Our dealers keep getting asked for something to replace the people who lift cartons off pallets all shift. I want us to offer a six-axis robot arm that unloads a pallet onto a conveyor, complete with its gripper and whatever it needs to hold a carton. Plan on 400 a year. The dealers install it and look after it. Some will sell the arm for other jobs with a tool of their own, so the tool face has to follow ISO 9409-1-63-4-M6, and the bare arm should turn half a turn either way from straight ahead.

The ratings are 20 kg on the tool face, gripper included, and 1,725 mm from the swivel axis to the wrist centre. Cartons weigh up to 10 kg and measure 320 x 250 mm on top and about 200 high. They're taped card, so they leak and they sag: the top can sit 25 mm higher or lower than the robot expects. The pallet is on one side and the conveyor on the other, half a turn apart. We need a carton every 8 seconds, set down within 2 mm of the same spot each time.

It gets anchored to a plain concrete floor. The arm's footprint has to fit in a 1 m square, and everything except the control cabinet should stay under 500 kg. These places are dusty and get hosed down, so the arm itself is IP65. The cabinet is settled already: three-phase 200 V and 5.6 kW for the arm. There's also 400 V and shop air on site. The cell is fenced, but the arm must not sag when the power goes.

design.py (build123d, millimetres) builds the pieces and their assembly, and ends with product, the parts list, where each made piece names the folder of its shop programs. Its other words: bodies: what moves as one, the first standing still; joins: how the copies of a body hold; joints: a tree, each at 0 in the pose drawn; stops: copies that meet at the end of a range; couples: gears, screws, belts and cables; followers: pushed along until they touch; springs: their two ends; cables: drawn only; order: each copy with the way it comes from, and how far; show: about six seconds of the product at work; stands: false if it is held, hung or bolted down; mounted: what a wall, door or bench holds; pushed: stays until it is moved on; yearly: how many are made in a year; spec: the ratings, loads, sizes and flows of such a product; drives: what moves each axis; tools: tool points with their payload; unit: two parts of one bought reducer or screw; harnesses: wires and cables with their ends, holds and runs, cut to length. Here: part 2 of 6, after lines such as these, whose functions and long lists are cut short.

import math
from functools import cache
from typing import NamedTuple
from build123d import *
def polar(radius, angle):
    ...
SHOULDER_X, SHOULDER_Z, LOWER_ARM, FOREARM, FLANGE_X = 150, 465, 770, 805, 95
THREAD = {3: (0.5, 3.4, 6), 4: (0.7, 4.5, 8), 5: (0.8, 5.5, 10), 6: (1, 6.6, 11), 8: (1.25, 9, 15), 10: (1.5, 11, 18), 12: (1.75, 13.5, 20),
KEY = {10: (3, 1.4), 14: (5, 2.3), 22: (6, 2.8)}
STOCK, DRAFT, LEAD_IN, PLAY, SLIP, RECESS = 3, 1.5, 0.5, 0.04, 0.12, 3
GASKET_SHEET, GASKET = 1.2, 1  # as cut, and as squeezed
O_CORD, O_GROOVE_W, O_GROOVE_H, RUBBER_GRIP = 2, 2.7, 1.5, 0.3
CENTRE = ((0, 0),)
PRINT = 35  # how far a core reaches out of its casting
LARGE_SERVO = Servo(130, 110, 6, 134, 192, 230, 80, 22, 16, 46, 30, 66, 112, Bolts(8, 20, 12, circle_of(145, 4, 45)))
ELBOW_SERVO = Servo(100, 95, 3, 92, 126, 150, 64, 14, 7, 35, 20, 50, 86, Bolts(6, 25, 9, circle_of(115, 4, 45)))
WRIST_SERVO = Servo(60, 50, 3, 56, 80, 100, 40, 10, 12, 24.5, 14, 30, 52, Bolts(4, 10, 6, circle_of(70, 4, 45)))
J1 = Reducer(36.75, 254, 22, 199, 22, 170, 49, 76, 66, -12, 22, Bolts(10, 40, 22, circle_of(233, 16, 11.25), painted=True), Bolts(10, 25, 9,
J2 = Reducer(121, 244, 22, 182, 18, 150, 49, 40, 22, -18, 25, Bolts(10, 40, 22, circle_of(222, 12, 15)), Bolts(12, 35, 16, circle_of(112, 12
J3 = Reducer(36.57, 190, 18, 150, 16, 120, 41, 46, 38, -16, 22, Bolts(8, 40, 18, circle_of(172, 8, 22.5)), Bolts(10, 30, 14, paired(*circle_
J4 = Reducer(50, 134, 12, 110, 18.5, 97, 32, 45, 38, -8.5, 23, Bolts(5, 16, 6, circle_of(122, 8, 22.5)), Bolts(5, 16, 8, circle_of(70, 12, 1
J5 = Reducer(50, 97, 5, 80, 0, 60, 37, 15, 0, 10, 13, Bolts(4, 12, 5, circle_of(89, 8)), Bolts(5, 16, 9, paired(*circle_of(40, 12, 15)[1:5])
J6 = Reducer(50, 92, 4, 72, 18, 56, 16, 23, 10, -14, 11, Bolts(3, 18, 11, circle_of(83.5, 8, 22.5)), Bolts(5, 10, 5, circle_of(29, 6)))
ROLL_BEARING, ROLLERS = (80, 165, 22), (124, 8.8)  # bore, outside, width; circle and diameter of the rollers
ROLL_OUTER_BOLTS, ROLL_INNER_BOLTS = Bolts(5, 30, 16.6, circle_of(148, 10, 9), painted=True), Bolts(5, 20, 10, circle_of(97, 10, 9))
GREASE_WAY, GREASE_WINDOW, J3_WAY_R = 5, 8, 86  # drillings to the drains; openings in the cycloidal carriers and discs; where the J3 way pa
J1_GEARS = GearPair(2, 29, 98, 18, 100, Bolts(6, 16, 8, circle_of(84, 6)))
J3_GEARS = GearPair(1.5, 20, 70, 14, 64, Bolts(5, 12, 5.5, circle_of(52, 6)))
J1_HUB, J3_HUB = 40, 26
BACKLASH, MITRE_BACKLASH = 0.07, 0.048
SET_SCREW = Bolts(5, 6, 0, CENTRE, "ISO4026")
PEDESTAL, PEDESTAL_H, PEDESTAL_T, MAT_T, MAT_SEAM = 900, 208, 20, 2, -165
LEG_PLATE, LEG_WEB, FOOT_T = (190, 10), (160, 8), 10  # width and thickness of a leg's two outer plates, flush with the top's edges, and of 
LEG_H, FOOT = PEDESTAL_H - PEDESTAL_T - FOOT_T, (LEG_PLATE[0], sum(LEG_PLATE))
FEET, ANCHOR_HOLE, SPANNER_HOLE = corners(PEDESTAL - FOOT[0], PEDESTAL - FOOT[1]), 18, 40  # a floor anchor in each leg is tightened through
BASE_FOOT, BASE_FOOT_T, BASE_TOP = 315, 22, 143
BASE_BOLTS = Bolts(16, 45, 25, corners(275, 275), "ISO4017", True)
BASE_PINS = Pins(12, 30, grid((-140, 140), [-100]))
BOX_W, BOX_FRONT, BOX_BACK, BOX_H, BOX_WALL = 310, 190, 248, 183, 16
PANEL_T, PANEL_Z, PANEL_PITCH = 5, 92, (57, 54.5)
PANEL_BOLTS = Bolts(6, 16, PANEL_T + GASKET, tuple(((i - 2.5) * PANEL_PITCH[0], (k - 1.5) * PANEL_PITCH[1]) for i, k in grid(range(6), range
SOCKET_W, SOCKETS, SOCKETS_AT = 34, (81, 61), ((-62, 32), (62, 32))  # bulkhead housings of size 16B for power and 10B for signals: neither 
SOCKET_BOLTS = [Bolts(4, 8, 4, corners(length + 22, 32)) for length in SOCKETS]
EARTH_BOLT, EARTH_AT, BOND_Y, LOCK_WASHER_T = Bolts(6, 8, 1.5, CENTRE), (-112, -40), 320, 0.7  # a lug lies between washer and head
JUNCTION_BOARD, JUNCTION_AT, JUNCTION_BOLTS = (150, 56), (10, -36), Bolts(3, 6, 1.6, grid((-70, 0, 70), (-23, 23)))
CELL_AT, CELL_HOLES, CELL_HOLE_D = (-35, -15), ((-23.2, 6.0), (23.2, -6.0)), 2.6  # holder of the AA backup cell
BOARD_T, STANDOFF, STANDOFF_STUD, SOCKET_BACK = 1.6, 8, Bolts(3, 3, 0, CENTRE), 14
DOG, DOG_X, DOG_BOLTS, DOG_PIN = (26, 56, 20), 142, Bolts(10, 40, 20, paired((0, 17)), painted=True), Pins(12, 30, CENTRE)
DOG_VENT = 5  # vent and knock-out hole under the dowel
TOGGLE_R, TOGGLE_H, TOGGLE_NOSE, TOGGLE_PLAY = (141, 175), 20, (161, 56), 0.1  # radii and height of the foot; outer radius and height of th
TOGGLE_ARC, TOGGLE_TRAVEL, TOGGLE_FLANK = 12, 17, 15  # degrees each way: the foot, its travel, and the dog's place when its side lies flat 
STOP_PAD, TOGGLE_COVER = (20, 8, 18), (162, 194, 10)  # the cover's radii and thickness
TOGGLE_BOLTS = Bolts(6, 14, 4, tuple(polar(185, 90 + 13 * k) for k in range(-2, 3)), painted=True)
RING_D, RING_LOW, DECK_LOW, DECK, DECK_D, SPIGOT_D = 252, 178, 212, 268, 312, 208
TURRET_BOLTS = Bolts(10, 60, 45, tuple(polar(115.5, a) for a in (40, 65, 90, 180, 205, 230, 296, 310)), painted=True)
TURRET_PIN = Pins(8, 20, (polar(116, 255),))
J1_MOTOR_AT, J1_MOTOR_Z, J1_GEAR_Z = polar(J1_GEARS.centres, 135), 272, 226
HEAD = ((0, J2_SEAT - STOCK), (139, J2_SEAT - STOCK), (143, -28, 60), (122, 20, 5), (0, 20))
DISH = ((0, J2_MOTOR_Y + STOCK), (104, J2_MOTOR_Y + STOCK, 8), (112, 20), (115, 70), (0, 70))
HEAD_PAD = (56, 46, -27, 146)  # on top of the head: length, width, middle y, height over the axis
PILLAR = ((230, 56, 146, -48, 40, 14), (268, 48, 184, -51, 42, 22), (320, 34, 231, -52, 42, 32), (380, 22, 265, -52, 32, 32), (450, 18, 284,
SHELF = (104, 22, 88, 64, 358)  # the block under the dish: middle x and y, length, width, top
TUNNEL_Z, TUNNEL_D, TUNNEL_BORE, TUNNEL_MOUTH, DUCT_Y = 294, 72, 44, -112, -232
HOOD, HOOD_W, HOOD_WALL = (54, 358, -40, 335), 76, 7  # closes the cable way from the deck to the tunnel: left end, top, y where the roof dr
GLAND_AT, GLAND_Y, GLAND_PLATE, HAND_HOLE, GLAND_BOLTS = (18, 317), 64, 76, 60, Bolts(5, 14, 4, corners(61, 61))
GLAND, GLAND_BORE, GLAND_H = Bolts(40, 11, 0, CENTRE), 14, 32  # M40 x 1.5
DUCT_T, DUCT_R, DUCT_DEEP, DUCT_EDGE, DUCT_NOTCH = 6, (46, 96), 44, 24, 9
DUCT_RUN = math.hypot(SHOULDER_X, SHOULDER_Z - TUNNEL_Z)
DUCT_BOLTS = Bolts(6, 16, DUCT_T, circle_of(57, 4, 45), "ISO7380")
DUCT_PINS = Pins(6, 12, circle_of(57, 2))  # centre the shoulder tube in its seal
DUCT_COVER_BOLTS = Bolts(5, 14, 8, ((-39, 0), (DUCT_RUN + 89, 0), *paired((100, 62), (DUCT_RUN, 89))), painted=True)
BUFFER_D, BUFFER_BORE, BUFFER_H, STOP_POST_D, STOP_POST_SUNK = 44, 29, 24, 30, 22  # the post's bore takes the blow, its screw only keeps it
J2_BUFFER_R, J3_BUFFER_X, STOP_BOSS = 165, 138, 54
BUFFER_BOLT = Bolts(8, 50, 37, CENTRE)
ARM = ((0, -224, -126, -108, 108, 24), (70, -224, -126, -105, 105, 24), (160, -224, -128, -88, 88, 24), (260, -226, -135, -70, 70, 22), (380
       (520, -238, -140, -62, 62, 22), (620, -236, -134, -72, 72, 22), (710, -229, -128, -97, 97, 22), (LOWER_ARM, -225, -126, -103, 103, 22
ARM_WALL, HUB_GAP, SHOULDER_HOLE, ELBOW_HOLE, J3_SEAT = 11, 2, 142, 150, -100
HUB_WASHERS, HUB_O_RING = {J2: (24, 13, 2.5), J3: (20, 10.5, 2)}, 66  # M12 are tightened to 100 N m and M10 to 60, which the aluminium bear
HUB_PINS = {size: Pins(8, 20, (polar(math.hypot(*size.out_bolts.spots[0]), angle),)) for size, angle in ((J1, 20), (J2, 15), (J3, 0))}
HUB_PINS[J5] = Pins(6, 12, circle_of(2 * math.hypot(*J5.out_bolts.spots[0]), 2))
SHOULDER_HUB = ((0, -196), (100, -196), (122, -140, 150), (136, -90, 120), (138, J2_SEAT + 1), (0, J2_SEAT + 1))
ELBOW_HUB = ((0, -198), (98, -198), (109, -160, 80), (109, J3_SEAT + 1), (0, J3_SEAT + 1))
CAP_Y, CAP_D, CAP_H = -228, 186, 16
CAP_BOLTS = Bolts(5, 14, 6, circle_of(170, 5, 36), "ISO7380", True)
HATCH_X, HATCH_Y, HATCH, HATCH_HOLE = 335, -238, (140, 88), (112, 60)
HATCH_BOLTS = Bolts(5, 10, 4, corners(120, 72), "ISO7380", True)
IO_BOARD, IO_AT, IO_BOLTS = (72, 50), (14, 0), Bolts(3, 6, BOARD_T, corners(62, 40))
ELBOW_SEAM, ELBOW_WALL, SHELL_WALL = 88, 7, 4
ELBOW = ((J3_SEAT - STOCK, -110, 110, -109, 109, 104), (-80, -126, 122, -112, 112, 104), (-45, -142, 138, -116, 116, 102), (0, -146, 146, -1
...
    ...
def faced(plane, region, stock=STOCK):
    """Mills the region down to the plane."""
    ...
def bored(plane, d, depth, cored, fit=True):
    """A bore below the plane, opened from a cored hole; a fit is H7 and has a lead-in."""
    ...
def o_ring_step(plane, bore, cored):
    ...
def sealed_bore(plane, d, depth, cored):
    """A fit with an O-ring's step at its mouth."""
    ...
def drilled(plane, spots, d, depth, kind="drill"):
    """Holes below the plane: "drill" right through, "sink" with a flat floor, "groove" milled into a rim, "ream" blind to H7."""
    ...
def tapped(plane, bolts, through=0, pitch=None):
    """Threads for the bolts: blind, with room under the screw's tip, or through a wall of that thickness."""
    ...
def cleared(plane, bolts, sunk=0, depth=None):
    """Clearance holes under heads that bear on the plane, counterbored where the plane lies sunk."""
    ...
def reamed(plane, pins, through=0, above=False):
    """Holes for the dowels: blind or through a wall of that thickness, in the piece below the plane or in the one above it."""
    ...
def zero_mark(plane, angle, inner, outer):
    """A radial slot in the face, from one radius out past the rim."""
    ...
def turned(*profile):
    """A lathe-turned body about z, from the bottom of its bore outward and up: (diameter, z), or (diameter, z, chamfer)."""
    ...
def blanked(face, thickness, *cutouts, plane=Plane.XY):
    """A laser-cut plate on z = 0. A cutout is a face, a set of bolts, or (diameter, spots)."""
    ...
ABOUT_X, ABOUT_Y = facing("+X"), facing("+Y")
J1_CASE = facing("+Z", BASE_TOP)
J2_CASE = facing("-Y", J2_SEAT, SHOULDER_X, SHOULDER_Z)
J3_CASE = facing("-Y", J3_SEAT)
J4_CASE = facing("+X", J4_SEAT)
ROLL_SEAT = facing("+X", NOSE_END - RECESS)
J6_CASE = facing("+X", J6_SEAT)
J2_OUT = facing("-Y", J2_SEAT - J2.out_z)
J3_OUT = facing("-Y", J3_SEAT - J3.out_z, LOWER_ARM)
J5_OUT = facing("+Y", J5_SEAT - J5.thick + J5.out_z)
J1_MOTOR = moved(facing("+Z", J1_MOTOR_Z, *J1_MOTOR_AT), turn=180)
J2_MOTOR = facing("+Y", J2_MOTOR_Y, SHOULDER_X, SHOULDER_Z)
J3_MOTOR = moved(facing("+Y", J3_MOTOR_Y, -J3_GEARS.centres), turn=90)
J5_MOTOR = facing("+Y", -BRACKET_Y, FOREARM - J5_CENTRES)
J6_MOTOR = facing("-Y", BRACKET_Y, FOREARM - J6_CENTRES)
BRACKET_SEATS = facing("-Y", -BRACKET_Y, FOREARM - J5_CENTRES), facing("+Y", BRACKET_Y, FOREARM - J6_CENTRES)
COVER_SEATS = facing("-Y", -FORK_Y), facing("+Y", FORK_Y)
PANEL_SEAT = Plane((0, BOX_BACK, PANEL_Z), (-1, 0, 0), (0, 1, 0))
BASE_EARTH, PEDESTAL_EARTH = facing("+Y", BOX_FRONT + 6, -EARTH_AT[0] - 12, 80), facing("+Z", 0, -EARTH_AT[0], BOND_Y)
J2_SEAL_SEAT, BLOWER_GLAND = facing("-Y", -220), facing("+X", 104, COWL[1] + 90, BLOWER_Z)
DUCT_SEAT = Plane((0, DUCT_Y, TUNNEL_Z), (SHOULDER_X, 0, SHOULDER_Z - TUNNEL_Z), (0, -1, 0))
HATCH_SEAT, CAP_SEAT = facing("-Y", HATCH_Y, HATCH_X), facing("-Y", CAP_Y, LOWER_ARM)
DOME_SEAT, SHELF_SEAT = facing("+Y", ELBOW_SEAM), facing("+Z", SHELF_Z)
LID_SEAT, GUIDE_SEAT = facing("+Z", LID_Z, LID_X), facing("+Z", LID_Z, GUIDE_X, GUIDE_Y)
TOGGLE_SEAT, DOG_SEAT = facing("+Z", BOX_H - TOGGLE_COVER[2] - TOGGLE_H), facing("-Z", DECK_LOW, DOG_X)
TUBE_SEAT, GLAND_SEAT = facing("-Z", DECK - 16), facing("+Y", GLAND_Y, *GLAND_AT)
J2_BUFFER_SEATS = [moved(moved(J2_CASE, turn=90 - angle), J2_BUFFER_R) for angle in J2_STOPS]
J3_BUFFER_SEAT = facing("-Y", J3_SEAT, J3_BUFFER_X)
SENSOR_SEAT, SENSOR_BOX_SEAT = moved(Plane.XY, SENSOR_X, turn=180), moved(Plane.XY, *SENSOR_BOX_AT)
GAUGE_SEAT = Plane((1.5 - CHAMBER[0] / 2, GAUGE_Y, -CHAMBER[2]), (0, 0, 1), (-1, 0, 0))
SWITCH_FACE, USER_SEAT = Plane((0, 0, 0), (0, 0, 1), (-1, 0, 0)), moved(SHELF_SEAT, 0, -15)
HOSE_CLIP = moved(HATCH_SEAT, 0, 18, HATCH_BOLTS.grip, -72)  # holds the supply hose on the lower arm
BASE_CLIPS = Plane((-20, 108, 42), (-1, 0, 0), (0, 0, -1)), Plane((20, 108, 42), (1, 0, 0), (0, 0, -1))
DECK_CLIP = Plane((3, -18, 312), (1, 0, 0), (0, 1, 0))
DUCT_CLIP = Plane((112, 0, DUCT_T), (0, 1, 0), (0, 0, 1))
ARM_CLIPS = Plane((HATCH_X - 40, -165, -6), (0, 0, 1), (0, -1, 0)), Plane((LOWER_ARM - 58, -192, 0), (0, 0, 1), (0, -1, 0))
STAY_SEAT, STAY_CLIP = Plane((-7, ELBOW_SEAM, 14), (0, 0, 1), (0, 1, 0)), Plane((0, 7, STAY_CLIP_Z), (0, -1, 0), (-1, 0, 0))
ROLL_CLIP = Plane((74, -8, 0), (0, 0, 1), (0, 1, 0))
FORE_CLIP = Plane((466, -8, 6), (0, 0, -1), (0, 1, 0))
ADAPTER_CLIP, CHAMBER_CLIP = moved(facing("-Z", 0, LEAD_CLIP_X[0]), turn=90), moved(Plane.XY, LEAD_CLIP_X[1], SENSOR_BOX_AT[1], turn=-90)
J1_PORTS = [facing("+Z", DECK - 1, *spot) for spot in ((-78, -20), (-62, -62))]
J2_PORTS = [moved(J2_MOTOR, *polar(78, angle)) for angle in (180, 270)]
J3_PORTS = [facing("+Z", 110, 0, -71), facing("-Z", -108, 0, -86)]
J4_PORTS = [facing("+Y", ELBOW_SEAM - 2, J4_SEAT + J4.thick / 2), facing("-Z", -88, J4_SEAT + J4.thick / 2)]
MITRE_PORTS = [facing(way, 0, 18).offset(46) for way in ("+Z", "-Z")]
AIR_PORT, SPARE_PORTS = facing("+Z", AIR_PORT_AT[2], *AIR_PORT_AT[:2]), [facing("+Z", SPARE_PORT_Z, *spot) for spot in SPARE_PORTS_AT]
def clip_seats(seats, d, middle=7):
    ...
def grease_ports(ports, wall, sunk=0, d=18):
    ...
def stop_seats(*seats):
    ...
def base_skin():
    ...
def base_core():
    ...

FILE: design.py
def make_base():
    with BuildPart() as base:
        add(base_skin())
        add(base_core(), mode=Mode.SUBTRACT)
        for y in (-62, 152):
            faced(facing("-Z", 0, 0, y), oblong(BASE_FOOT + 24, 230, 11))
        clip_seats(BASE_CLIPS, 32)
        reamed(Plane.XY, BASE_PINS, above=True)
        faced(J1_CASE, annulus(J1.flange + 14, J1.body - 14))
        bored(J1_CASE, J1.body, 36, J1.body - 2 * STOCK)
        tapped(J1_CASE, J1.case_bolts)
        zero_mark(J1_CASE, 0, 121, 133)
        cleared(facing("+Z", BASE_FOOT_T), BASE_BOLTS, sunk=STOCK, depth=BASE_FOOT_T)
        faced(PANEL_SEAT, oblong(BOX_W + 40, BOX_H + 40, 30), 2 * STOCK)
        tapped(PANEL_SEAT, PANEL_BOLTS)
        drilled(BASE_EARTH.offset(2), CENTRE, 20, 2, "sink")
        tapped(BASE_EARTH, EARTH_BOLT)
        faced(TOGGLE_SEAT.offset(TOGGLE_H), sector(TOGGLE_R[0] - 19, TOGGLE_COVER[1] + 0.5, TOGGLE_ARC + TOGGLE_TRAVEL, STOP_PAD[1] + 2.5, 10.5), TOGGLE_COVER[2])
        faced(TOGGLE_SEAT, toggle_pocket(), TOGGLE_H)
        tapped(TOGGLE_SEAT.offset(TOGGLE_H), TOGGLE_BOLTS)
    return base.part


def cable_hood(wall=0):
    """The hood over the deck's cable way, less a wall; it keeps clear of the swivel motor."""
    end, top, knee, low = HOOD
    floor, mouth = DECK - HOOD_WALL + wall, TUNNEL_MOUTH - 4 + wall
    side = Face(outline(((end - wall, floor), (end - wall, top - wall, 18 - wall), (knee, top - wall, 40 - wall), (mouth, low - wall / 2, 18 - wall), (mouth, floor))))
    with BuildPart(mode=Mode.PRIVATE) as hood:
        raised(facing("+X", wall - HOOD_W / 2), side, HOOD_W - 2 * wall)
        fillet([edge for face in hood.faces().filter_by(Axis.X) for edge in face.edges() if edge.center().Z > floor + 1], 12 - wall)
        room = LARGE_SERVO.square + 4 + 2 * wall
        raised(J1_MOTOR.offset(-20), oblong(room, room, 14 + wall), top - DECK + 20, mode=Mode.SUBTRACT)
    add(hood.part)


@cache
def turret_skin():
    head, r = facing("+Y", 0, SHOULDER_X, SHOULDER_Z), DECK_D / 2
    with BuildPart() as skin:
        spun(head, HEAD)
        limb(PILLAR, ALONG_Z)
        fillet(skin.edges(Select.NEW), 10)
        raised(facing("+Z", DECK - 30), oblong(SHELF[2], SHELF[3], 6, *SHELF[:2]), SHELF[4] - DECK + 30)
        spun(head, DISH, Mode.SUBTRACT)
        spun(Plane.XY, ((0, DECK_LOW - STOCK), (r - 7, DECK_LOW - STOCK), (r, DECK_LOW + 20, 10), (r - 2, DECK, 6), (0, DECK)))
        raised(J1_MOTOR.offset(-18), oblong(142, 142, 14), 18 + STOCK)  # pad of the swivel motor
        spun(facing("+Z", 0, *J1_MOTOR_AT), ((0, DECK_LOW + 2), (44, DECK_LOW + 2, 8), (52, DECK - 8), (0, DECK - 8)))  # bulge round its pinion
        spun(facing("+Y", 0, 0, TUNNEL_Z), ((0, DUCT_Y - STOCK), (TUNNEL_D / 2, DUCT_Y - STOCK), (TUNNEL_D / 2, TUNNEL_MOUTH, 6), (0, TUNNEL_MOUTH)))
        for seat in J2_BUFFER_SEATS:
            raised(seat.offset(-44), teardrop(-36, 0, (34, STOP_BOSS / 2)), 45.5)
        raised(facing("+Z", SHOULDER_Z + HEAD_PAD[3] - 22, SHOULDER_X, HEAD_PAD[2]), oblong(*HEAD_PAD[:2], 12), 22, 8, 3)
        raised(facing("+Z", DECK_LOW - STOCK, DOG_X), oblong(DOG[0] + 2, DOG[1] + 4, 8), 34)  # pad of the stop dog
        cable_hood()
        raised(facing("+Z", DECK - HOOD_WALL), oblong(56, 100, 8, 46, 2), HOOD[1] - DECK + HOOD_WALL)  # joins the hood to the pillar
        raised(GLAND_SEAT.offset(-34), oblong(GLAND_PLATE + 2, GLAND_PLATE + 2, 9), 34 + STOCK)
    return skin.part


@cache
def turret_core():
    with BuildPart() as core:
        gears, bore = SPIGOT_D / 2, J1_TUBE[0] / 2 - STOCK
        spun(Plane.XY, ((0, DECK_LOW - PRINT), (gears - STOCK, DECK_LOW - PRINT), (gears - STOCK, DECK_LOW + 6), (gears + 1, DECK_LOW + 10), (gears + 1, DECK - 18, 4), (bore, DECK - 18, 4), (bore, DECK + 5), (0, DECK + 5)))
        spun(facing("+Z", 0, *J1_MOTOR_AT), ((0, DECK_LOW + 9), (36, DECK_LOW + 9, 4), (36, J1_MOTOR_Z + PRINT), (0, J1_MOTOR_Z + PRINT)))
        case, pilot = J2.body / 2 - STOCK, LARGE_SERVO.pilot / 2 - STOCK
        spun(J2_CASE, ((0, -50), (pilot, -50), (pilot, -J2.depth + 1), (case, -J2.depth + 1), (case, PRINT), (0, PRINT)))
        ring(facing("+Y", 0, 0, TUNNEL_Z), TUNNEL_BORE, 0, DUCT_Y - PRINT, TUNNEL_MOUTH + 20)
        raised(facing("+X", 28, -4, 305), oblong(60, 62, 14), 120, 1, 14)  # hollow of the pillar
        cable_hood(HOOD_WALL)
        ring(GLAND_SEAT, HAND_HOLE, 0, -GLAND_Y, PRINT)
        raised(DECK_CLIP.offset(-14), oblong(70, 24, 11, -11), 15.5, mode=Mode.SUBTRACT)  # arm for the harness clip
    return core.part


def make_turret():
    underside = facing("-Z", DECK_LOW)
    with BuildPart() as turret:
        add(turret_skin())
        add(turret_core(), mode=Mode.SUBTRACT)
        faced(underside, annulus(DECK_D + 6, SPIGOT_D - 20))
        tapped(DOG_SEAT, DOG_BOLTS)
        reamed(DOG_SEAT, DOG_PIN)
        reamed(-underside, TURRET_PIN, above=True)
        zero_mark(underside, -90, 142, 155)
        sealed_bore(underside, SPIGOT_D, 10, SPIGOT_D - 2 * STOCK)
        faced(J1_MOTOR, oblong(142, 142, 13, 5, -5))
        sealed_bore(J1_MOTOR, LARGE_SERVO.pilot, LARGE_SERVO.spigot + 1, 72)
        tapped(J1_MOTOR, LARGE_SERVO.bolts)
        faced(TUBE_SEAT, annulus(J1_TUBE[0] + 28), 2)
        bored(TUBE_SEAT, J1_TUBE[0], 17, J1_TUBE[0] - 2 * STOCK)
        tapped(TUBE_SEAT, J1_TUBE_BOLTS)
        cleared(facing("+Z", DECK_LOW + TURRET_BOLTS.grip), TURRET_BOLTS, sunk=J1_MOTOR_Z - DECK_LOW - TURRET_BOLTS.grip)
        faced(GLAND_SEAT, oblong(GLAND_PLATE + 24, GLAND_PLATE + 6, 10.5))
        tapped(GLAND_SEAT, GLAND_BOLTS)
        clip_seats([DECK_CLIP], 32)
        faced(J2_CASE, annulus(292, J2.body - 14))
        sealed_bore(J2_CASE, J2.body, J2.depth + 2, LARGE_SERVO.pilot - 2 * STOCK)
        bored(J2_CASE.offset(-J2.depth - 2), LARGE_SERVO.pilot, 22, LARGE_SERVO.pilot - 2 * STOCK)
        tapped(J2_CASE, J2.case_bolts)
        zero_mark(J2_CASE, 0, 130, 145)
        for seat in J2_BUFFER_SEATS:
            drilled(seat.offset(2), CENTRE, BUFFER_D + 4, 2, "sink")
        stop_seats(*J2_BUFFER_SEATS)
        faced(J2_MOTOR, annulus(184, 96))
        o_ring_step(J2_MOTOR, LARGE_SERVO.pilot, LARGE_SERVO.pilot)
        tapped(J2_MOTOR, LARGE_SERVO.bolts)
        faced(DUCT_SEAT, annulus(TUNNEL_D + 12, TUNNEL_BORE - 12))
        tapped(DUCT_SEAT, DUCT_BOLTS)
        reamed(DUCT_SEAT, DUCT_PINS)
        grease_ports(J1_PORTS, 18, sunk=1)
        grease_ports(J2_PORTS, 18)
    return turret.part


@cache
def lower_arm_skin():
    elbow = facing("+Y", 0, LOWER_ARM)
    with BuildPart() as skin:
        limb(ARM, draft=True, barrels=True)
        spun(ABOUT_Y, SHOULDER_HUB)
        fillet(skin.edges(Select.NEW), 25)
        spun(elbow, ELBOW_HUB)
        fillet(skin.edges(Select.NEW), 20)
        spun(CAP_SEAT, ((0, -22), (CAP_D / 2 + 5, -22), (CAP_D / 2, STOCK), (0, STOCK)))
        raised(HATCH_SEAT.offset(-18), oblong(HATCH[0] + 8, HATCH[1] + 8, 20), 18 + STOCK, 8)
        raised(facing("+Y", -135, J2_BUFFER_R - 15), oblong(60, 44, 12), 75, 3, 3)  # stop lugs
        raised(facing("+Y", -140, LOWER_ARM - J3_BUFFER_X + 12), oblong(54, 33, 8), 36, 3, 3)
    return skin.part


@cache
def lower_arm_core():
    with BuildPart() as core:
        limb(ARM, wall=ARM_WALL, draft=True, barrels=True)
        raised(HATCH_SEAT.offset(-15), oblong(HATCH[0] + 2, HATCH[1] - 2, 12), 15, mode=Mode.SUBTRACT)
        ring(CAP_SEAT, CAP_D + 30, 0, -18, 0, Mode.SUBTRACT)
        ring(J2_SEAL_SEAT, J2_SEAL[1] + 16, 0, -J2_SEAL[2] - 5, 0, Mode.SUBTRACT)
        for seat, size, hole in ((J2_OUT, J2, SHOULDER_HOLE), (J3_OUT, J3, ELBOW_HOLE)):
            floor, cup, eye = size.out_bolts.grip + 2, size.flange / 2 + 4, SMALL_TUBE[0] / 2 - STOCK
            ring(seat, size.flange + 20, 0, -10, floor, Mode.SUBTRACT)
            spun(seat, ((0, -size.out_z - PRINT), (cup, -size.out_z - PRINT), (cup, -STOCK - RECESS - 4), (cup - 10, -STOCK - RECESS + 1), (eye, -STOCK - RECESS + 1), (eye, floor + 30), (0, floor + 30)))
            ring(seat, hole, 0, floor + 20, seat.origin.Y - CAP_Y + PRINT)
        ring(J2_OUT, SHOULDER_HOLE + 2, 0, J2.out_bolts.grip + 2, 40)
        raised(HATCH_SEAT.offset(-25), oblong(*HATCH_HOLE, 12), 25 + PRINT)
        for seat in ARM_CLIPS:
            boss(moved(seat, 7), 24, 40, Mode.SUBTRACT)
    return core.part


def make_lower_arm():
    with BuildPart() as arm:
        add(lower_arm_skin())
        add(lower_arm_core(), mode=Mode.SUBTRACT)
        for seat, size, mark in ((J2_OUT, J2, 90), (J3_OUT, J3, -90)):
            inner = facing("+Y", seat.origin.Y, seat.origin.X)
            faced(inner.offset(size.out_z - HUB_GAP), annulus(size.flange + 40, size.flange - 4))
            faced(inner.offset(RECESS), annulus(size.body + 8), 2)
            bored(inner.offset(RECESS), size.out_d, RECESS, 28)
            bored(inner, HUB_O_RING + 2 * O_CORD, O_GROOVE_H, 28, fit=False)
            bored(inner.offset(-O_GROOVE_H), SMALL_TUBE[0], size.out_bolts.grip + 2, SMALL_TUBE[0] - 2 * STOCK)
            drilled(seat.offset(size.out_bolts.grip + STOCK), size.out_bolts.spots, HUB_WASHERS[size][0] + 1, STOCK, "sink")
            cleared(seat.offset(size.out_bolts.grip), size.out_bolts)
            reamed(seat, HUB_PINS[size], above=True)
            zero_mark(inner.offset(size.out_z - HUB_GAP), mark, size.flange / 2 + 8, size.flange / 2 + 20)
        faced(J3_OUT.offset(J3.out_bolts.grip), annulus(60))
        tapped(J3_OUT.offset(J3.out_bolts.grip), SMALL_TUBE_BOLTS)
        faced(J2_SEAL_SEAT, annulus(J2_SEAL[1] + 16, SHOULDER_HOLE - 20), 5)
        bored(J2_SEAL_SEAT, J2_SEAL[1], J2_SEAL[2], SHOULDER_HOLE)
        faced(CAP_SEAT, annulus(CAP_D + 14, ELBOW_HOLE - 10), 16)  # takes off the arm's side where it stands proud of the seat
        tapped(CAP_SEAT, CAP_BOLTS)
        faced(HATCH_SEAT, oblong(HATCH[0] + 16, HATCH[1] + 16, 20))
        tapped(HATCH_SEAT, HATCH_BOLTS)
        clip_seats(ARM_CLIPS, 28)
    return arm.part


@cache
def elbow_housing_skin():
    with BuildPart() as skin:
        limb(ELBOW, ALONG_Y, draft=True)
        limb(ELBOW_NOSE)
        fillet(skin.edges(Select.NEW), 4)
        raised(SHELF_SEAT.offset(-22), oblong(104, 84, 14, 0, -15), 22 + STOCK, 6)
        boss(J3_BUFFER_SEAT, STOP_BOSS, 45)
        for port in J4_PORTS:
            boss(port, 22, 12)
    return skin.part


@cache
def elbow_housing_core():
    with BuildPart() as core:
        limb((*ELBOW, (ELBOW_SEAM + PRINT, *ELBOW[-1][1:])), ALONG_Y, ELBOW_WALL)
        ring(ABOUT_Y, 400, 0, J3_SEAT - PRINT, J3_MOTOR_Y - 3, Mode.SUBTRACT)  # the gear case and its wall
        raised(J3_MOTOR.offset(-5), oblong(102, 102, 8), 7, mode=Mode.SUBTRACT)
        raised(SHELF_SEAT.offset(-20), oblong(96, 76, 12, 0, -15), 20, mode=Mode.SUBTRACT)
        holes(DOME_SEAT, DOME_BOLTS.spots, ((0, -32), (7, -20), (7, STOCK + 1), (0, STOCK + 1)))
        for spot in J4_BRACKET_BOLTS.spots:
            boss(moved(facing("+Y", J4_POST_Y), *spot), 16, 76, Mode.SUBTRACT)
        for spot in SHELF_BOLTS.spots:
            boss(-moved(SHELF_SEAT, *spot, -27), 18, 10, Mode.SUBTRACT)
        boss(moved(ROLL_CLIP, 10), 20, 42, Mode.SUBTRACT)
        raised(STAY_SEAT.offset(-17), oblong(60, 20, 8, STAY[1]), 17 + STOCK, mode=Mode.SUBTRACT)  # ledge of the harness stay
        ring(J4_CASE, J4.flange + 4, 0, -J4.depth, 0, Mode.SUBTRACT)  # keeps the J4 gear's threads blind
        case, eye = J3.body / 2 - STOCK, SMALL_TUBE[0] / 2 - 2
        spun(ABOUT_Y, ((0, J3_SEAT - PRINT), (case, J3_SEAT - PRINT), (case, J3_WALL_Y - 2, 4), (eye, J3_WALL_Y - 2), (eye, J3_MOTOR_Y + 5), (0, J3_MOTOR_Y + 5)))
        spun(facing("+Y", 0, -J3_GEARS.centres), ((0, J3_GEAR_Y - 3), (21, J3_GEAR_Y - 3, 2), (21, J3_MOTOR_Y + 5), (0, J3_MOTOR_Y + 5)))
        case, rim, back, front = J4.body / 2 - STOCK, J4.flange / 2 - STOCK, -J4.depth - 9.5, NOSE_END - J4_SEAT + PRINT
        spun(J4_CASE, ((0, back), (case, back), (case, STOCK), (rim, STOCK), (rim, front), (0, front)))
    return core.part

def make_elbow_housing():
    with BuildPart() as housing:
        add(elbow_housing_skin())
        add(elbow_housing_core(), mode=Mode.SUBTRACT)
        faced(DOME_SEAT, oblong(312, 256, 110) - oblong(240, 184, 74))
        tapped(DOME_SEAT, DOME_BOLTS)
        faced(STAY_SEAT, oblong(56, 30, 11, STAY[1] - 8))
        tapped(STAY_SEAT, STAY_BOLTS)
        grease_ports(J4_PORTS, 23, sunk=3, d=16)
        faced(J3_MOTOR, oblong(104, 104, 8), 2)
        bored(J3_MOTOR, ELBOW_SERVO.pilot, ELBOW_SERVO.spigot + O_GROOVE_H, 42)  # the O-ring lies under the spigot
        grease_ports(J3_PORTS[:1], 40, sunk=6, d=16)
        grease_ports(J3_PORTS[1:], 0, sunk=6, d=16)
        drilled(J3_PORTS[1], CENTRE, GREASE_WAY, GREASE_WAY / 2 - J3_PORTS[1].origin.Z - J3_WAY_R)
        drilled(J3_CASE, [(0, -J3_WAY_R)], GREASE_WAY, J3_PORTS[1].origin.Y - J3_SEAT + GREASE_WAY / 2)
        tapped(J3_MOTOR, ELBOW_SERVO.bolts)
        drilled(facing("+Y", J4_POST_Y + 2), J4_BRACKET_BOLTS.spots, 22, 2, "sink")
        tapped(facing("+Y", J4_POST_Y), J4_BRACKET_BOLTS)
        clip_seats([ROLL_CLIP], 22, 10)
        faced(J3_CASE, teardrop(0, J3_BUFFER_X, (122, 32)))
        sealed_bore(J3_CASE, J3.body, J3.depth + 4, J3.body - 2 * STOCK)
        tapped(J3_CASE, J3.case_bolts)
        stop_seats(J3_BUFFER_SEAT)
        zero_mark(J3_CASE, 90, 102, 114)
        bored(facing("-Y", J3_WALL_Y - 2), J3_SEAL[1], J3_SEAL[2], SMALL_TUBE[0] - 4)
        bored(facing("-Y", J3_WALL_Y + 5), SMALL_TUBE[0] + 2, 10, SMALL_TUBE[0] - 4, fit=False)
        faced(facing("+X", NOSE_END), annulus(186, 120))
        bored(facing("+X", NOSE_END), ROLL_BEARING[1], RECESS, J4.flange - 2 * STOCK)
        tapped(ROLL_SEAT, ROLL_OUTER_BOLTS)
        bored(ROLL_SEAT, J4.flange, ROLL_SEAT.origin.X - J4_SEAT, J4.body - 2 * STOCK)
        bored(J4_CASE, J4.body + 1, J4.depth + 9.5, J4.body - 2 * STOCK, fit=False)
        tapped(J4_CASE, J4.case_bolts)
        zero_mark(facing("+Z", ELBOW_NOSE[-1][4] + 1), 0, NOSE_END - 10, NOSE_END + 5)
        faced(SHELF_SEAT, oblong(120, 100, 20, 0, -15))
        tapped(SHELF_SEAT, SHELF_BOLTS)
        tapped(USER_SEAT, USER_PORT, through=21, pitch=1.5)
    return housing.part


@cache
def elbow_dome_skin():
    with BuildPart() as skin:
        limb(DOME, ALONG_Y)
        holes(DOME_SEAT.offset(DOME_BOLTS.grip + 1.5), DOME_BOLTS.spots, ((0, 0), (10, 0, 2), (12, 70), (0, 70)))
    return skin.part


@cache
def elbow_dome_core():
    with BuildPart() as core:
        limb([(y - SHELL_WALL, *rest) for y, *rest in DOME], ALONG_Y, SHELL_WALL)
        holes(DOME_SEAT, DOME_BOLTS.spots, ((0, -10), (13, -10), (16, 90), (0, 90)))
        raised(facing("-Y", DOME[0][0]), oblong(288, 232, 98), 20, 5)
    return core.part


def make_elbow_dome():
    with BuildPart() as dome:
        add(elbow_dome_skin())
        add(elbow_dome_core(), mode=Mode.SUBTRACT)
        faced(facing("-Y", ELBOW_SEAM + GASKET), oblong(312, 256, 110) - oblong(240, 184, 74))
        cleared(DOME_SEAT.offset(DOME_BOLTS.grip), DOME_BOLTS, sunk=2)
    return dome.part


def cover_skin(shape, height, edge, bolts, notch):
    with BuildPart() as skin:
        raised(facing("+Z", -2), shape(), height + 2, 3, edge)
        holes(facing("+Z", bolts.grip + 1.8), bolts.spots, ((0, 0), (notch, 0, 1), (notch + height / 20, height), (0, height)))
    return skin.part


def cover_core(shape, height, edge, bolts, notch):
    """The inside of a cover on z = 0, with a boss for each screw."""
    r = notch + 3.5
    with BuildPart() as core:
        raised(facing("+Z", -2), shape(SHELL_WALL), height + 2 - SHELL_WALL, 3, edge - SHELL_WALL)
        holes(Plane.XY, bolts.spots, ((0, -3), (r, -3), (r + height / 20, height), (0, height)))
        raised(facing("-Z", -2), shape(SHELL_WALL), 15, 5)
    return core.part


def side_cover_skin():
    return cover_skin(fork, COVER_H, COVER_EDGE, COVER_BOLTS, COVER_NOTCH)


def side_cover_core():
    return cover_core(fork, COVER_H, COVER_EDGE, COVER_BOLTS, COVER_NOTCH)


def make_side_cover():
    with BuildPart() as cover:
        add(side_cover_skin())
        add(side_cover_core(), mode=Mode.SUBTRACT)
        faced(facing("-Z"), fork(-5) - fork(18), 2)
        cleared(facing("-Z"), COVER_BOLTS)
        drilled(facing("+Z", COVER_BOLTS.grip + 2), COVER_BOLTS.spots, THREAD[COVER_BOLTS.size][2], 2 + GASKET, "sink")
    return cover.part


def duct_cover_skin():
    return cover_skin(duct, DUCT_DEEP, DUCT_EDGE, DUCT_COVER_BOLTS, DUCT_NOTCH)


def duct_cover_core():
    return cover_core(duct, DUCT_DEEP, DUCT_EDGE, DUCT_COVER_BOLTS, DUCT_NOTCH)


def make_duct_cover():
    with BuildPart() as cover:
        add(duct_cover_skin())
        add(duct_cover_core(), mode=Mode.SUBTRACT)
        faced(facing("-Z"), duct(-5) - duct(23), 2)
        cleared(facing("+Z", DUCT_COVER_BOLTS.grip - GASKET), DUCT_COVER_BOLTS, sunk=2 + GASKET)
    return cover.part


def elbow_cap_skin():
    r = CAP_D / 2
    with BuildPart() as skin:
        spun(Plane.XY, ((0, -2), (r, -2), (r - 1, 8, 4), (42, CAP_H, 300), (0, CAP_H)))
    return skin.part


def elbow_cap_core():
    r = CAP_D / 2 - 17
    with BuildPart() as core:
        spun(Plane.XY, ((0, -17), (r - 2, -17), (r, -2), (r - 2, 5, 3), (40, CAP_H - 5, 200), (0, CAP_H - 5)))
    return core.part


def make_elbow_cap():
    with BuildPart() as cap:
        add(elbow_cap_skin())
        add(elbow_cap_core(), mode=Mode.SUBTRACT)
        faced(facing("-Z"), annulus(CAP_D + 8, CAP_D - 44), 2)
        cleared(facing("+Z", CAP_BOLTS.grip - GASKET), CAP_BOLTS, sunk=6)
    return cap.part


def fork_slot(grow=0):
    """Cuts the slot between the cheeks, scooped above and below."""
    half, lean = SLOT_Y + grow, 70 * math.tan(math.radians(DRAFT))
    with BuildPart(mode=Mode.PRIVATE) as slot:
        raised(facing("-Y", 80), Face(outline([(900, -70), (900, 70), *((x - grow, *rest) for x, *rest in SCOOP)])), 160)
        raised(facing("+X", 600), Face(outline(((half, 0), (half + lean, 70), (-half - lean, 70), (-half, 0), (-half - lean, -70), (half + lean, -70)))), 300, mode=Mode.INTERSECT)
    add(slot.part, mode=Mode.SUBTRACT)


@cache
def forearm_skin():
    with BuildPart() as skin:
        raised(facing("-Y", FORK_Y + STOCK), fork(), 2 * (FORK_Y + STOCK))
        fork_slot()
        limb(THROAT)
        spun(ABOUT_X, NECK)
        fillet(skin.edges(Select.NEW), 12)
        raised(LID_SEAT.offset(-12), oblong(LID[0] + 6, LID[1] + 6, 10), 14, 8)
        raised(GUIDE_SEAT.offset(-20), oblong(30, 56, 10, GUIDE_BOLTS.spots[0][0]), 22, 8)
        boss(AIR_PORT, 20, 12)
        for port in SPARE_PORTS:
            boss(port, 18, 8)
    return skin.part


@cache
def forearm_core():
    with BuildPart() as core:
        raised(facing("-Y", BRACKET_Y - 7), fork(FORE_WALL + 1), 2 * (BRACKET_Y - 7))
        fork_slot(8)
        limb(THROAT, wall=FORE_WALL + 1)
        ring(facing("+Y", 0, FORK_X), 2 * FORK_R[0], 0, BRACKET_Y - 7, FORK_Y, Mode.SUBTRACT)
        ring(facing("-Y", 0, FORK_X), 2 * FORK_R[0], 0, BRACKET_Y - 7, FORK_Y, Mode.SUBTRACT)
        spun(ABOUT_X, ((0, NECK_X - PRINT), (44, NECK_X - PRINT), (44, 240), (38.5, 425), (0, 425)))
        raised(LID_SEAT.offset(-13), oblong(LID[0], LID[1], 8), 13, mode=Mode.SUBTRACT)
        raised(GUIDE_SEAT.offset(-15), oblong(20, 46, 8, GUIDE_BOLTS.spots[0][0]), 15, mode=Mode.SUBTRACT)
        raised(LID_SEAT.offset(-20), oblong(*LID_HOLE, 8), 20 + PRINT, DRAFT)
        for way, side in (("-Y", -1), ("+Y", 1)):  # belt pockets, deeper round the motors
            raised(facing(way, side * CHEEK_Y), fork(FORK_RIM), PRINT)
            raised(facing(way, side * (BRACKET_Y + 2)), oblong(200, 76, 10, 582), 10)
        for motor in (J5_MOTOR, J6_MOTOR):
            raised(facing("-Y", 60, motor.origin.X), oblong(MOTOR_WINDOW, MOTOR_WINDOW, 6), 120)
        raised(facing("+Y", 30, 488), oblong(68, 52, 20), 30)  # window to the harness clip and the bend motor's plugs
        boss(moved(FORE_CLIP, 10), 20, 40, Mode.SUBTRACT)
        for low in (-CHEEK_Y - 1, SLOT_Y - 1):
            ring(facing("+Y", 0, FOREARM), J5.body - 2 * STOCK, 0, low, low + CHEEK_Y - SLOT_Y + 2)
    return core.part


def make_forearm():
    root = facing("-X", NECK_X)
    with BuildPart() as forearm:
        add(forearm_skin())
        add(forearm_core(), mode=Mode.SUBTRACT)
        for seat, bracket in zip(COVER_SEATS, BRACKET_SEATS):
            faced(seat, fork(-6) - fork(16))
            tapped(seat, COVER_BOLTS)
            faced(bracket, oblong(BRACKET[0] + 6, BRACKET[1] + 2, 8), 2)
            tapped(bracket, BRACKET_BOLTS, through=7)
        bored(facing("-Y", -FORK_Y, FOREARM), J5.flange + 1.5, FORK_Y + J5_SEAT, J5.body - 2 * STOCK, fit=False)
        bored(facing("-Y", J5_SEAT, FOREARM), J5.body, 9, J5.body - 2 * STOCK)
        tapped(facing("-Y", J5_SEAT, FOREARM), J5.case_bolts, through=-J5_SEAT - SLOT_Y)
        bored(facing("+Y", CHEEK_Y, FOREARM), CHEEK_BEARING[1] - PLAY / 2, 11, J5.body - 2 * STOCK)
        clip_seats([FORE_CLIP], 22, 10)
        drilled(facing("+Y", CHEEK_Y + 2, BEND_TUBE_X), CENTRE, WIRE_TUBE[0] + 0.1, CHEEK_Y + 2 - BEND_TUBE_Y[0])
        faced(GUIDE_SEAT, oblong(36, 62, 11, GUIDE_BOLTS.spots[0][0]), 2)
        faced(LID_SEAT, oblong(LID[0] + 12, LID[1] + 12, 11), 2)
        tapped(LID_SEAT, LID_BOLTS)
        tapped(GUIDE_SEAT, GUIDE_BOLTS)
        grease_ports([AIR_PORT], 15, sunk=2, d=22)
        grease_ports(SPARE_PORTS, 10, sunk=2, d=22)
        zero_mark(facing("+Z", FORK_R[1], FOREARM), 90, SLOT_Y - 2, CHEEK_Y)
        faced(root, annulus(ROLL_RING_D + 10, 80))
        bored(root, NECK_PILOT, 5, 88)
        reamed(root, NECK_PIN)
        zero_mark(root, -90, 63, 74)
        drilled(root, NECK_BOLTS.spots, THREAD[NECK_BOLTS.size][1], NECK_BOLTS.grip)
        for way in ("+Y", "-Y", "+Z", "-Z"):  # notches for the heads
            sign, depth = int(way[0] + "1"), NECK_BOLTS.spots[0][0] - 6
            for side in (1, -1):
                faced(facing(way, sign * depth, NECK_X + NECK_BOLTS.grip + 16, side * NECK_BOLTS.spots[0][1]), oblong(32, 17, 3.2), 20)
    return forearm.part


@cache
def wrist_body_skin():
    with BuildPart() as skin:
        spun(ABOUT_Y, WRIST_BARREL)
        spun(ABOUT_X, WRIST_NOSE)
        fillet(skin.edges(Select.NEW), 3)
        for port in MITRE_PORTS:
            boss(port, 19, 14)
        raised(facing("+Z", NOSE_RIB[3] - 12, NOSE_RIB[2]), oblong(*NOSE_RIB[:2], 4), 12, 5, 1.5)
    return skin.part


@cache
def wrist_body_core():
    with BuildPart() as core:
        cup, floor, hub = J5.body / 2 - 2, J5_OUT.origin.Y, HUB_PILOT / 2 - STOCK
        spun(ABOUT_Y, ((0, -WRIST_Y - PRINT), (cup, -WRIST_Y - PRINT), (cup, floor - 6, 3), (8, floor - 6), (8, floor + 10), (hub, floor + 10, 3), (hub, WRIST_Y + PRINT), (0, WRIST_Y + PRINT)))
        cup = J6.body / 2 - STOCK
        spun(J6_CASE, ((0, -50), (11, -50), (11, STOCK - J6.depth), (cup, STOCK - J6.depth, 3), (cup, PRINT), (0, PRINT)))
    return core.part


def make_wrist_body():
    left, right, floor = facing("+Y", WRIST_Y), facing("-Y", -WRIST_Y), J5_OUT.origin.Y
    web = J5.out_bolts.grip - PRESSURE_RING[2]
    with BuildPart() as body:
        add(wrist_body_skin())
        add(wrist_body_core(), mode=Mode.SUBTRACT)
        faced(right, annulus(114, 66))
        bored(right, J5.body + 2, WRIST_Y + floor - RECESS, 16, fit=False)
        bored(facing("-Y", floor - RECESS), J5.out_d, RECESS, 16)
        faced(left, annulus(104, 36))
        bored(left, HUB_PILOT, WRIST_Y - floor - web, 16)
        drilled(facing("-Y", floor), J5.out_bolts.spots, THREAD[5][1], web)
        reamed(facing("-Y", floor), HUB_PINS[J5], through=web)
        tapped(left, HUB_BOLTS)
        zero_mark(left, -90, 40, 51)
        grease_ports(MITRE_PORTS, 34, sunk=7, d=22)
        faced(J6_CASE, annulus(NOSE_D + 10, 56))
        bored(J6_CASE, J6.body, J6.depth, 22)
        bored(J6_CASE.offset(-J6.depth), SHAFT_BEARING[1], 2 * SHAFT_BEARING[2], 22)
        bored(facing("+X", J6_BEARING_X), GEAR_HOLE, 12, 22, fit=False)
        tapped(J6_CASE, J6.case_bolts)
    return body.part


def chamber_skin():
    length, width, height = CHAMBER
    with BuildPart() as skin:
        raised(facing("+Z", -height - 2), oblong(length, width, CHAMBER_R), height + 4, DRAFT)
        chamfer(skin.faces().sort_by(Axis.Z)[-1].edges(), CHAMBER_EDGE + 2)
    return skin.part


def chamber_core():
    length, width, height = CHAMBER
    mouth = oblong(length - 2 * CHAMBER_WALL, width - 2 * CHAMBER_WALL, 14)
    with BuildPart() as core:
        raised(facing("+Z", -height - 2), mouth, height - CHAMBER_ROOF, 2, 6)
        raised(facing("-Z", -height - 2), mouth, 20, 5)
        for seat, bolts in ((facing("+Z", 0, *INLET_AT), INLET_BOLTS), (SENSOR_SEAT, SENSOR_BOLTS), (SENSOR_BOX_SEAT, SENSOR_BOX_BOLTS), (CHAMBER_CLIP, CLIP_BOLT)):  # bosses keep these threads blind
            for spot in bolts.spots:
                boss(-moved(seat, *spot, -12), 10, 5, Mode.SUBTRACT)
        for spot in RODS:
            boss(facing("-Z", -ROD_SUNK - ROD_BOLTS.grip, *spot), 28, 9, Mode.SUBTRACT)
        boss(facing("-Z", -height - 0.5, *CARTON_SWITCH.spots[0]), 24, height - CHAMBER_ROOF, Mode.SUBTRACT)
    return core.part


def make_chamber():
    length, width, height = CHAMBER
    rim = facing("-Z", -height)
    with BuildPart() as chamber:
        add(chamber_skin())
        add(chamber_core(), mode=Mode.SUBTRACT)
        faced(rim, oblong(length + 8, width + 8, 20) - oblong(length - 36, width - 36, 6), 2)
        tapped(rim, CUP_PLATE_BOLTS)
        cleared(facing("-Z", -ROD_SUNK - ROD_BOLTS.grip), ROD_BOLTS, sunk=2)
        well = facing("-Z", -height, *CARTON_SWITCH.spots[0])
        faced(well, annulus(32), 2)
        drilled(well, CENTRE, 20, O_GROOVE_H - GASKET, "sink")
        drilled(well, CENTRE, CARTON_SWITCH.size + 1, height)
        faced(Plane.XY, oblong(length, width, CHAMBER_R), 2)
        for spot in RODS:
            bored(facing("+Z", 0, *spot), ROD_D, ROD_SUNK, 0)
        inlet = facing("+Z", 0, *INLET_AT)
        bored(inlet, INLET_D, CHAMBER_ROOF + 3, 0, fit=False)
        tapped(inlet, INLET_BOLTS)
        tapped(Plane.XY, PORT._replace(spots=(BLOW_OFF_AT, VACUUM_SWITCH_AT)), CHAMBER_ROOF + 2, CUP_THREAD[1])
        tapped(SENSOR_SEAT, SENSOR_BOLTS)
        tapped(SENSOR_BOX_SEAT, SENSOR_BOX_BOLTS)
        tapped(CHAMBER_CLIP, CLIP_BOLT)
        drilled(GAUGE_SEAT.offset(2), GAUGE_PLUGS.spots, THREAD[GAUGE_PLUGS.size][2], 2, "sink")
        tapped(GAUGE_SEAT, GAUGE_PLUGS, through=CHAMBER_WALL + 1)
    return chamber.part


# Pedestal


def make_pedestal_top():
    with BuildPart() as top:
        blanked(oblong(PEDESTAL, PEDESTAL, 0), PEDESTAL_T, (SPANNER_HOLE, FEET))
        tapped(facing("+Z", PEDESTAL_T), BASE_BOLTS, through=PEDESTAL_T)
        reamed(facing("+Z", PEDESTAL_T), BASE_PINS, through=PEDESTAL_T)
        tapped(PEDESTAL_EARTH.offset(PEDESTAL_T), EARTH_BOLT)
    return top.part


def leg_plate(width, thickness):
    with BuildPart() as plate:
        blanked(oblong(width, LEG_H, 0), thickness)
    return plate.part


def make_pedestal_leg():
    return leg_plate(*LEG_PLATE)


def make_leg_web():
    return leg_plate(*LEG_WEB)


def make_pedestal_foot():
    with BuildPart() as foot:
        blanked(oblong(*FOOT, 0), FOOT_T, annulus(ANCHOR_HOLE))
    return foot.part


def make_front_mat():
    depth = PEDESTAL / 2 + MAT_SEAM - 4
    with BuildPart() as mat:
        blanked(oblong(PEDESTAL, depth, 2, 0, (depth - PEDESTAL) / 2), MAT_T)
    return mat.part


def make_rear_mat():
    depth = PEDESTAL / 2 - MAT_SEAM
    with BuildPart() as mat:
        blanked(oblong(PEDESTAL, depth, 2, 0, (PEDESTAL - depth) / 2), MAT_T, oblong(BASE_FOOT + 3, 2 * BOX_BACK + 4, 6), oblong(20, 44, 8, -EARTH_AT[0], BOND_Y - 12))
    return mat.part


# Plates, gaskets and boards


def panel_outline():
    return oblong(BOX_W - 6, BOX_H - 4, 8)


def make_connector_plate():
    with BuildPart() as plate:
        blanked(panel_outline(), PANEL_T, PANEL_BOLTS, *(oblong(length + 1, SOCKET_W + 1, 2, *at) for length, at in zip(SOCKETS, SOCKETS_AT)))
        for at, bolts in (*zip(SOCKETS_AT, SOCKET_BOLTS), (JUNCTION_AT, JUNCTION_BOLTS), (EARTH_AT, EARTH_BOLT)):
            tapped(facing("+Z", PANEL_T, *at), bolts, through=PANEL_T)
    return plate.part


def make_plate_gasket():
    with BuildPart() as gasket:
        blanked(panel_outline(), GASKET_SHEET, PANEL_BOLTS, oblong(BOX_W - 2.5 * BOX_WALL, BOX_H - 2.25 * BOX_WALL, 16))
    return gasket.part


def make_duct_plate():
    with BuildPart() as plate:
        blanked(duct(), DUCT_T, annulus(TUNNEL_BORE), (J2_TUBE[0] - 2, [(DUCT_RUN, 0)]))
        cleared(facing("+Z", DUCT_T), DUCT_BOLTS)
        bored(facing("+Z", DUCT_T, DUCT_RUN), J2_TUBE[0], DUCT_T + 0.5, J2_TUBE[0] - 2)
        reamed(facing("+Z", DUCT_T), DUCT_PINS, through=DUCT_T)
        tapped(facing("+Z", DUCT_T, DUCT_RUN), J2_TUBE_BOLTS, through=DUCT_T)
        tapped(facing("+Z", DUCT_T), DUCT_COVER_BOLTS, through=DUCT_T)
        tapped(DUCT_CLIP, CLIP_BOLT, through=DUCT_T)
    return plate.part


def make_gland_plate():
    with BuildPart() as plate:
        blanked(oblong(GLAND_PLATE, GLAND_PLATE, 8), GLAND_BOLTS.grip - GASKET, GLAND_BOLTS, annulus(GLAND.size + 0.5))
    return plate.part


def make_gland_gasket():
    with BuildPart() as gasket:
        blanked(oblong(GLAND_PLATE, GLAND_PLATE, 8), GASKET_SHEET, GLAND_BOLTS, annulus(HAND_HOLE))
    return gasket.part


def make_arm_hatch():
    thickness = HATCH_BOLTS.grip - GASKET
    with BuildPart() as hatch:
        blanked(oblong(*HATCH, 16), thickness, HATCH_BOLTS)
        tapped(facing("+Z", thickness, *IO_AT), IO_BOLTS, through=thickness)
        tapped(Plane(HATCH_SEAT.offset(GASKET).location.inverse() * HOSE_CLIP.location), HOSE_CLIP_BOLT, through=thickness)
    return hatch.part


def make_hatch_gasket():
    with BuildPart() as gasket:
        blanked(oblong(*HATCH, 16), GASKET_SHEET, HATCH_BOLTS, oblong(*HATCH_HOLE, 12))
    return gasket.part


def make_forearm_lid():
    with BuildPart() as lid:
        blanked(oblong(*LID, 7), LID_BOLTS.grip - GASKET, LID_BOLTS)
    return lid.part


def make_lid_gasket():
    with BuildPart() as gasket:
        blanked(oblong(*LID, 7), GASKET_SHEET, LID_BOLTS, oblong(*LID_HOLE, 8))
    return gasket.part


def make_cover_gasket():
    with BuildPart() as gasket:
        blanked(fork(), GASKET_SHEET, COVER_BOLTS, fork(FORK_RIM))
    return gasket.part


def make_cap_gasket():
    with BuildPart() as gasket:
        blanked(annulus(CAP_D, ELBOW_HOLE), GASKET_SHEET, CAP_BOLTS)
    return gasket.part


def make_duct_gasket():
    with BuildPart() as gasket:
        blanked(duct(), GASKET_SHEET, DUCT_COVER_BOLTS, duct(7) - [Pos(*spot) * annulus(12) for spot in DUCT_COVER_BOLTS.spots])
    return gasket.part


def make_dome_gasket():
    _, back, front, low, high, radius = ELBOW[-1]
    with BuildPart() as gasket:
        window = oblong(front - back - 2 * ELBOW_WALL, high - low - 2 * ELBOW_WALL, radius - ELBOW_WALL) - [Pos(*spot) * annulus(14) for spot in DOME_BOLTS.spots]
        blanked(oblong(front - back - 1, high - low - 1, radius), GASKET_SHEET, DOME_BOLTS, window)
    return gasket.part


def bare_board(size, bolts):
    with BuildPart() as board:
        Box(*size, BOARD_T, align=UP)
        with Locations(*bolts.spots):
            Hole(1.6)
    return board.part


def make_junction_board():
    with BuildPart() as board:
        add(bare_board(JUNCTION_BOARD, JUNCTION_BOLTS))
        drilled(facing("+Z", BOARD_T, *CELL_AT), CELL_HOLES, CELL_HOLE_D, BOARD_T)
    return board.part


def make_io_board():
    return bare_board(IO_BOARD, IO_BOLTS)


def make_stop_dog():
    seat, r, floor = facing("-Z", 0), DOG_PIN.size / 2 - 0.1, DOG_PIN.length / 2 + 1.5
    with BuildPart() as dog:
        blanked(oblong(*DOG[:2], 4), DOG[2])
        cleared(seat, DOG_BOLTS)
        drilled(seat, DOG_PIN.spots, DOG_VENT, DOG[2])
        reamed(seat, DOG_PIN)
        holes(seat, DOG_PIN.spots, ((0, -floor - r * math.tan(math.radians(20))), (r, -floor), (0, -floor)))  # the drill's point is the step that keeps the hanging dowel in
    return dog.part


def toggle_outlines():
    """Of its foot and of its nose."""
    return sector(*TOGGLE_R, TOGGLE_ARC, radius=1), sector(TOGGLE_R[0] + 0.5, TOGGLE_NOSE[0], TOGGLE_FLANK, -DOG[1] / 2, 1)


def make_stop_toggle():
    foot, nose = toggle_outlines()
    with BuildPart() as toggle:
        raised(Plane.XY, foot, TOGGLE_H - 3 * TOGGLE_PLAY)
        raised(Plane.XY, nose, TOGGLE_NOSE[1])
    return toggle.part


def make_toggle_cover():
    inner, outer, thickness = TOGGLE_COVER
    with BuildPart() as cover:  # lies flush with the roof of the box, over the toggle's foot
        blanked(sector(inner, outer, TOGGLE_ARC + TOGGLE_TRAVEL, STOP_PAD[1] + 2, 10), thickness)
        cleared(facing("+Z", TOGGLE_BOLTS.grip), TOGGLE_BOLTS, sunk=thickness - TOGGLE_BOLTS.grip)
    return cover.part

def make_roll_motor_bracket():
    half, grip = J4_MOTOR_Y - J4_POST_Y, J4_BRACKET_BOLTS.grip
    near, far = (-v - J4_MOTOR_Z for _, v in J4_BRACKET_BOLTS.spots)
    step, top, sole = half - grip, facing("+Z", J4_BRACKET_T), facing("+X", half, 0, J4_BRACKET_T / 2)
    rim = ((half + 1, far + 9), (step, far + 9, 2), (step, far - 12, 3), (0, half + 1, 8), (-half, half + 1, 4), (-half, -half, 4), (step, -half, 0.5), (step, near - 9, 2), (half + 1, near - 9))
    with BuildPart() as bracket:
        blanked(Face(outline(rim)), J4_BRACKET_T, annulus(WRIST_SERVO.pilot - 2))
        bored(top, WRIST_SERVO.pilot, J4_BRACKET_T + 0.5, WRIST_SERVO.pilot - 2)
        tapped(top, WRIST_SERVO.bolts, through=J4_BRACKET_T)
        faced(sole, oblong(far - near + 40, 22, 10.5, (near + far) / 2), 1)
        for ear in (near, far):  # slots to tension the belt
            faced(sole.offset(-grip - 0.5), oblong(9.5, THREAD[5][1], 2.7, ear), grip + 0.5)
    return bracket.part


def make_belt_motor_bracket():
    with BuildPart() as bracket:  # slots to tension the belt
        blanked(oblong(*BRACKET, 7), BRACKET_T, annulus(WRIST_SERVO.pilot + 0.3), *(oblong(8, 4.5, 2.2, *spot) for spot in BRACKET_BOLTS.spots))
        tapped(facing("+Z", BRACKET_T), WRIST_SERVO.bolts, through=BRACKET_T)
    return bracket.part


# Rings, tubes, gears, pulleys and shafts


def make_swivel_ring():
    low, top = RING_LOW - BASE_TOP - J1.out_z, DECK_LOW - BASE_TOP - J1.out_z
    skirt, eye, spigot = J1.body + 5, J1_GEARS.seat + 6, SPIGOT_D - SLIP
    with BuildPart() as swivel:
        turned((skirt, low, 0.5), (RING_D, low, 1), (RING_D, top, 1), (spigot, top), (spigot, top + 6, LEAD_IN), (SPIGOT_D - 12, top + 6, 0.5), (SPIGOT_D - 12, top),
               (eye, top, 0.5), (eye, 0, 0.5), (J1.out_d, 0), (J1.out_d, -RECESS, LEAD_IN), (skirt, -RECESS))
        cleared(facing("+Z", J1.out_bolts.grip), J1.out_bolts, sunk=top - J1.out_bolts.grip)
        tapped(facing("+Z", top), TURRET_BOLTS)
        reamed(facing("+Z", top), TURRET_PIN)
        reamed(facing("+Z", top), HUB_PINS[J1], through=top)
    return swivel.part


def make_roll_ring():
    """z = 0 is the J4 gear's output; the spigot stands in the bearing's bore, and the shoulder touches its inner ring only."""
    top, eye, spigot, shoulder = NECK_X - J4_SEAT - J4.out_z, SMALL_TUBE[0], ROLL_BEARING[0] - PLAY, ROLLERS[0] - 12
    with BuildPart() as roll:
        turned((eye, 0, 0.5), (spigot, 0, LEAD_IN), (spigot, RECESS), (shoulder, RECESS), (shoulder, RECESS + 1), (ROLL_RING_D, RECESS + 1, 0.5), (ROLL_RING_D, top, 0.5),
               (NECK_PILOT - PLAY, top), (NECK_PILOT - PLAY, top + 4, LEAD_IN), (eye, top + 4, LEAD_IN))
        for face, bolts in ((0, J4.out_bolts), (RECESS, ROLL_INNER_BOLTS)):
            cleared(facing("+Z", face + bolts.grip), bolts, sunk=top + 4 - face - bolts.grip)
        tapped(facing("+Z", top), NECK_BOLTS, through=top - RECESS - 1)
        reamed(facing("+Z", top), NECK_PIN)
        tapped(facing("+Z", top + 4), SMALL_TUBE_BOLTS)
    return roll.part


def flange_round(bolts):
    return 2 * bolts.spots[0][0] + 10


def make_swivel_tube():
    (outer, bore, length), flange, thick = J1_TUBE, flange_round(J1_TUBE_BOLTS), J1_TUBE_BOLTS.grip
    top = DECK - TUBE_SEAT.origin.Z
    with BuildPart() as tube:  # its flange is screwed under the deck, z = 0
        turned((bore, top - length, 2), (outer - SLIP, top - length, 1.5), (outer - SLIP, -thick), (flange, -thick, 0.5), (flange, 0), (outer - SLIP, 0), (outer - SLIP, top, LEAD_IN), (bore, top, 2))
        cleared(Plane.XY, J1_TUBE_BOLTS)
    return tube.part


def flanged_tube(size, bolts):
    (outer, bore, length), flange = size, flange_round(bolts)
    with BuildPart() as tube:  # its nose is coned for the lip of a seal
        turned((bore, -length, 0.3), ((outer + bore) / 2, -length), (outer - SLIP, 4 - length), (outer - SLIP, 0), (flange, 0), (flange, bolts.grip, 0.5), (bore, bolts.grip, 2))
        cleared(facing("+Z", bolts.grip), bolts)
    return tube.part


def make_shoulder_tube():
    return flanged_tube(J2_TUBE, J2_TUBE_BOLTS)


def make_small_tube():
    return flanged_tube(SMALL_TUBE, SMALL_TUBE_BOLTS)


def tube_liner(outer, bore, _):
    eye = bore - 2 * LINER_WALL
    with BuildPart() as liner:
        turned((eye, -LINER_L, 1), (bore + LINER_GRIP, -LINER_L, LEAD_IN), (bore + LINER_GRIP, 0), (outer - 2, 0), (outer - 2, LINER_RIM, 0.5), (eye + 5, LINER_RIM), (eye + 1.5, LINER_RIM - 1.5), (eye, -1))
    return liner.part


def make_swivel_liner():
    return tube_liner(*J1_TUBE)


def make_small_liner():
    return tube_liner(*SMALL_TUBE)


def make_stop_post():
    (_, hole, sink), d, seat = THREAD[BUFFER_BOLT.size], STOP_POST_D - PLAY, BUFFER_BOLT.grip - STOP_POST_SUNK
    with BuildPart() as post:  # takes the lower arm's lug through the buffer on it
        turned((hole, -STOP_POST_SUNK, 0.3), (d, -STOP_POST_SUNK, 1), (d, BUFFER_H, 1), (sink, BUFFER_H, 0.3), (sink, seat), (hole, seat))
    return post.part


def tooth_flank(module, teeth, root=1.25, backlash=BACKLASH):
    """Radius and half angle (degrees) of an involute tooth, from its root to its tip."""
    pitch, pressure = module * teeth / 2, math.radians(20)
    base = pitch * math.cos(pressure)
    start, flank = max(base, pitch - root * module), []
    for r in (start, (start + pitch + module) / 2, pitch + module):
        roll = math.acos(min(base / r, 1))
        flank.append((r, math.degrees((math.pi / 2 - backlash) * module / (2 * pitch) + math.tan(pressure) - pressure - math.tan(roll) + roll)))
    return [(pitch - root * module, flank[0][1])] * (start == base) + flank


def hobbed(module, teeth, low, high):
    """Cuts the gaps between involute teeth; a tooth stands on the x axis."""
    CUTS.append(dict(kind="hob", module=module, teeth=teeth, low=low, high=high))
    flank, edges = tooth_flank(module, teeth), []
    sides = [[polar(r, side * (180 / teeth - half)) for r, half in flank] for side in (1, -1)]
    for side in sides:
        edges += [Edge.make_three_point_arc(*side[-3:]), Edge.make_line(side[-1], (flank[-1][0] + module, 0)), *(Edge.make_line(*side[:2]) for _ in side[3:])]
    gap = Face(Wire([*edges, Edge.make_line(sides[0][0], sides[1][0])]))
    extrude([Pos(0, 0, low) * Rot(0, 0, 360 * (k + 0.5) / teeth) * gap for k in range(teeth)], amount=high - low, dir=(0, 0, 1), mode=Mode.SUBTRACT)


def tip_circle(module, teeth):
    return module * (teeth + 2) - 0.1


def keywayed(bore, low, high):
    width, depth = KEY[bore]
    CUTS.append(dict(kind="keyway", width=width, to=bore / 2 + depth, low=low, high=high))
    raised(facing("+Z", low), oblong(bore / 2 + depth, width, 0, bore / 4 + depth / 2), high - low, mode=Mode.SUBTRACT)


def set_screw_seats(pair, motor, hub):
    """Two set screws in a pinion's hub, which bear on the shaft beside the key."""
    z = (pair.width + 1 + motor.tip - motor.shoulder) / 2
    return [facing("+Y", hub / 2, 0, z), facing("-X", -hub / 2, 0, z)]


def pinion(pair, motor, hub):
    """z = 0 is the motor shaft's tip."""
    tip, face, length = tip_circle(pair.module, pair.pinion), pair.width + 1, motor.tip - motor.shoulder
    with BuildPart() as gear:
        turned((motor.shaft, 0, 0.3), (tip, 0, 0.3), (tip, face, 0.3), (hub, face), (hub, length, 0.5), (motor.shaft, length, LEAD_IN))
        hobbed(pair.module, pair.pinion, 0, face)
        keywayed(motor.shaft, 0, length)
        for seat in set_screw_seats(pair, motor, hub):
            tapped(seat, SET_SCREW, through=(hub - motor.shaft) / 2 + 1)
    return gear.part


def make_swivel_pinion():
    return pinion(J1_GEARS, LARGE_SERVO, J1_HUB)


def make_elbow_pinion():
    return pinion(J3_GEARS, ELBOW_SERVO, J3_HUB)
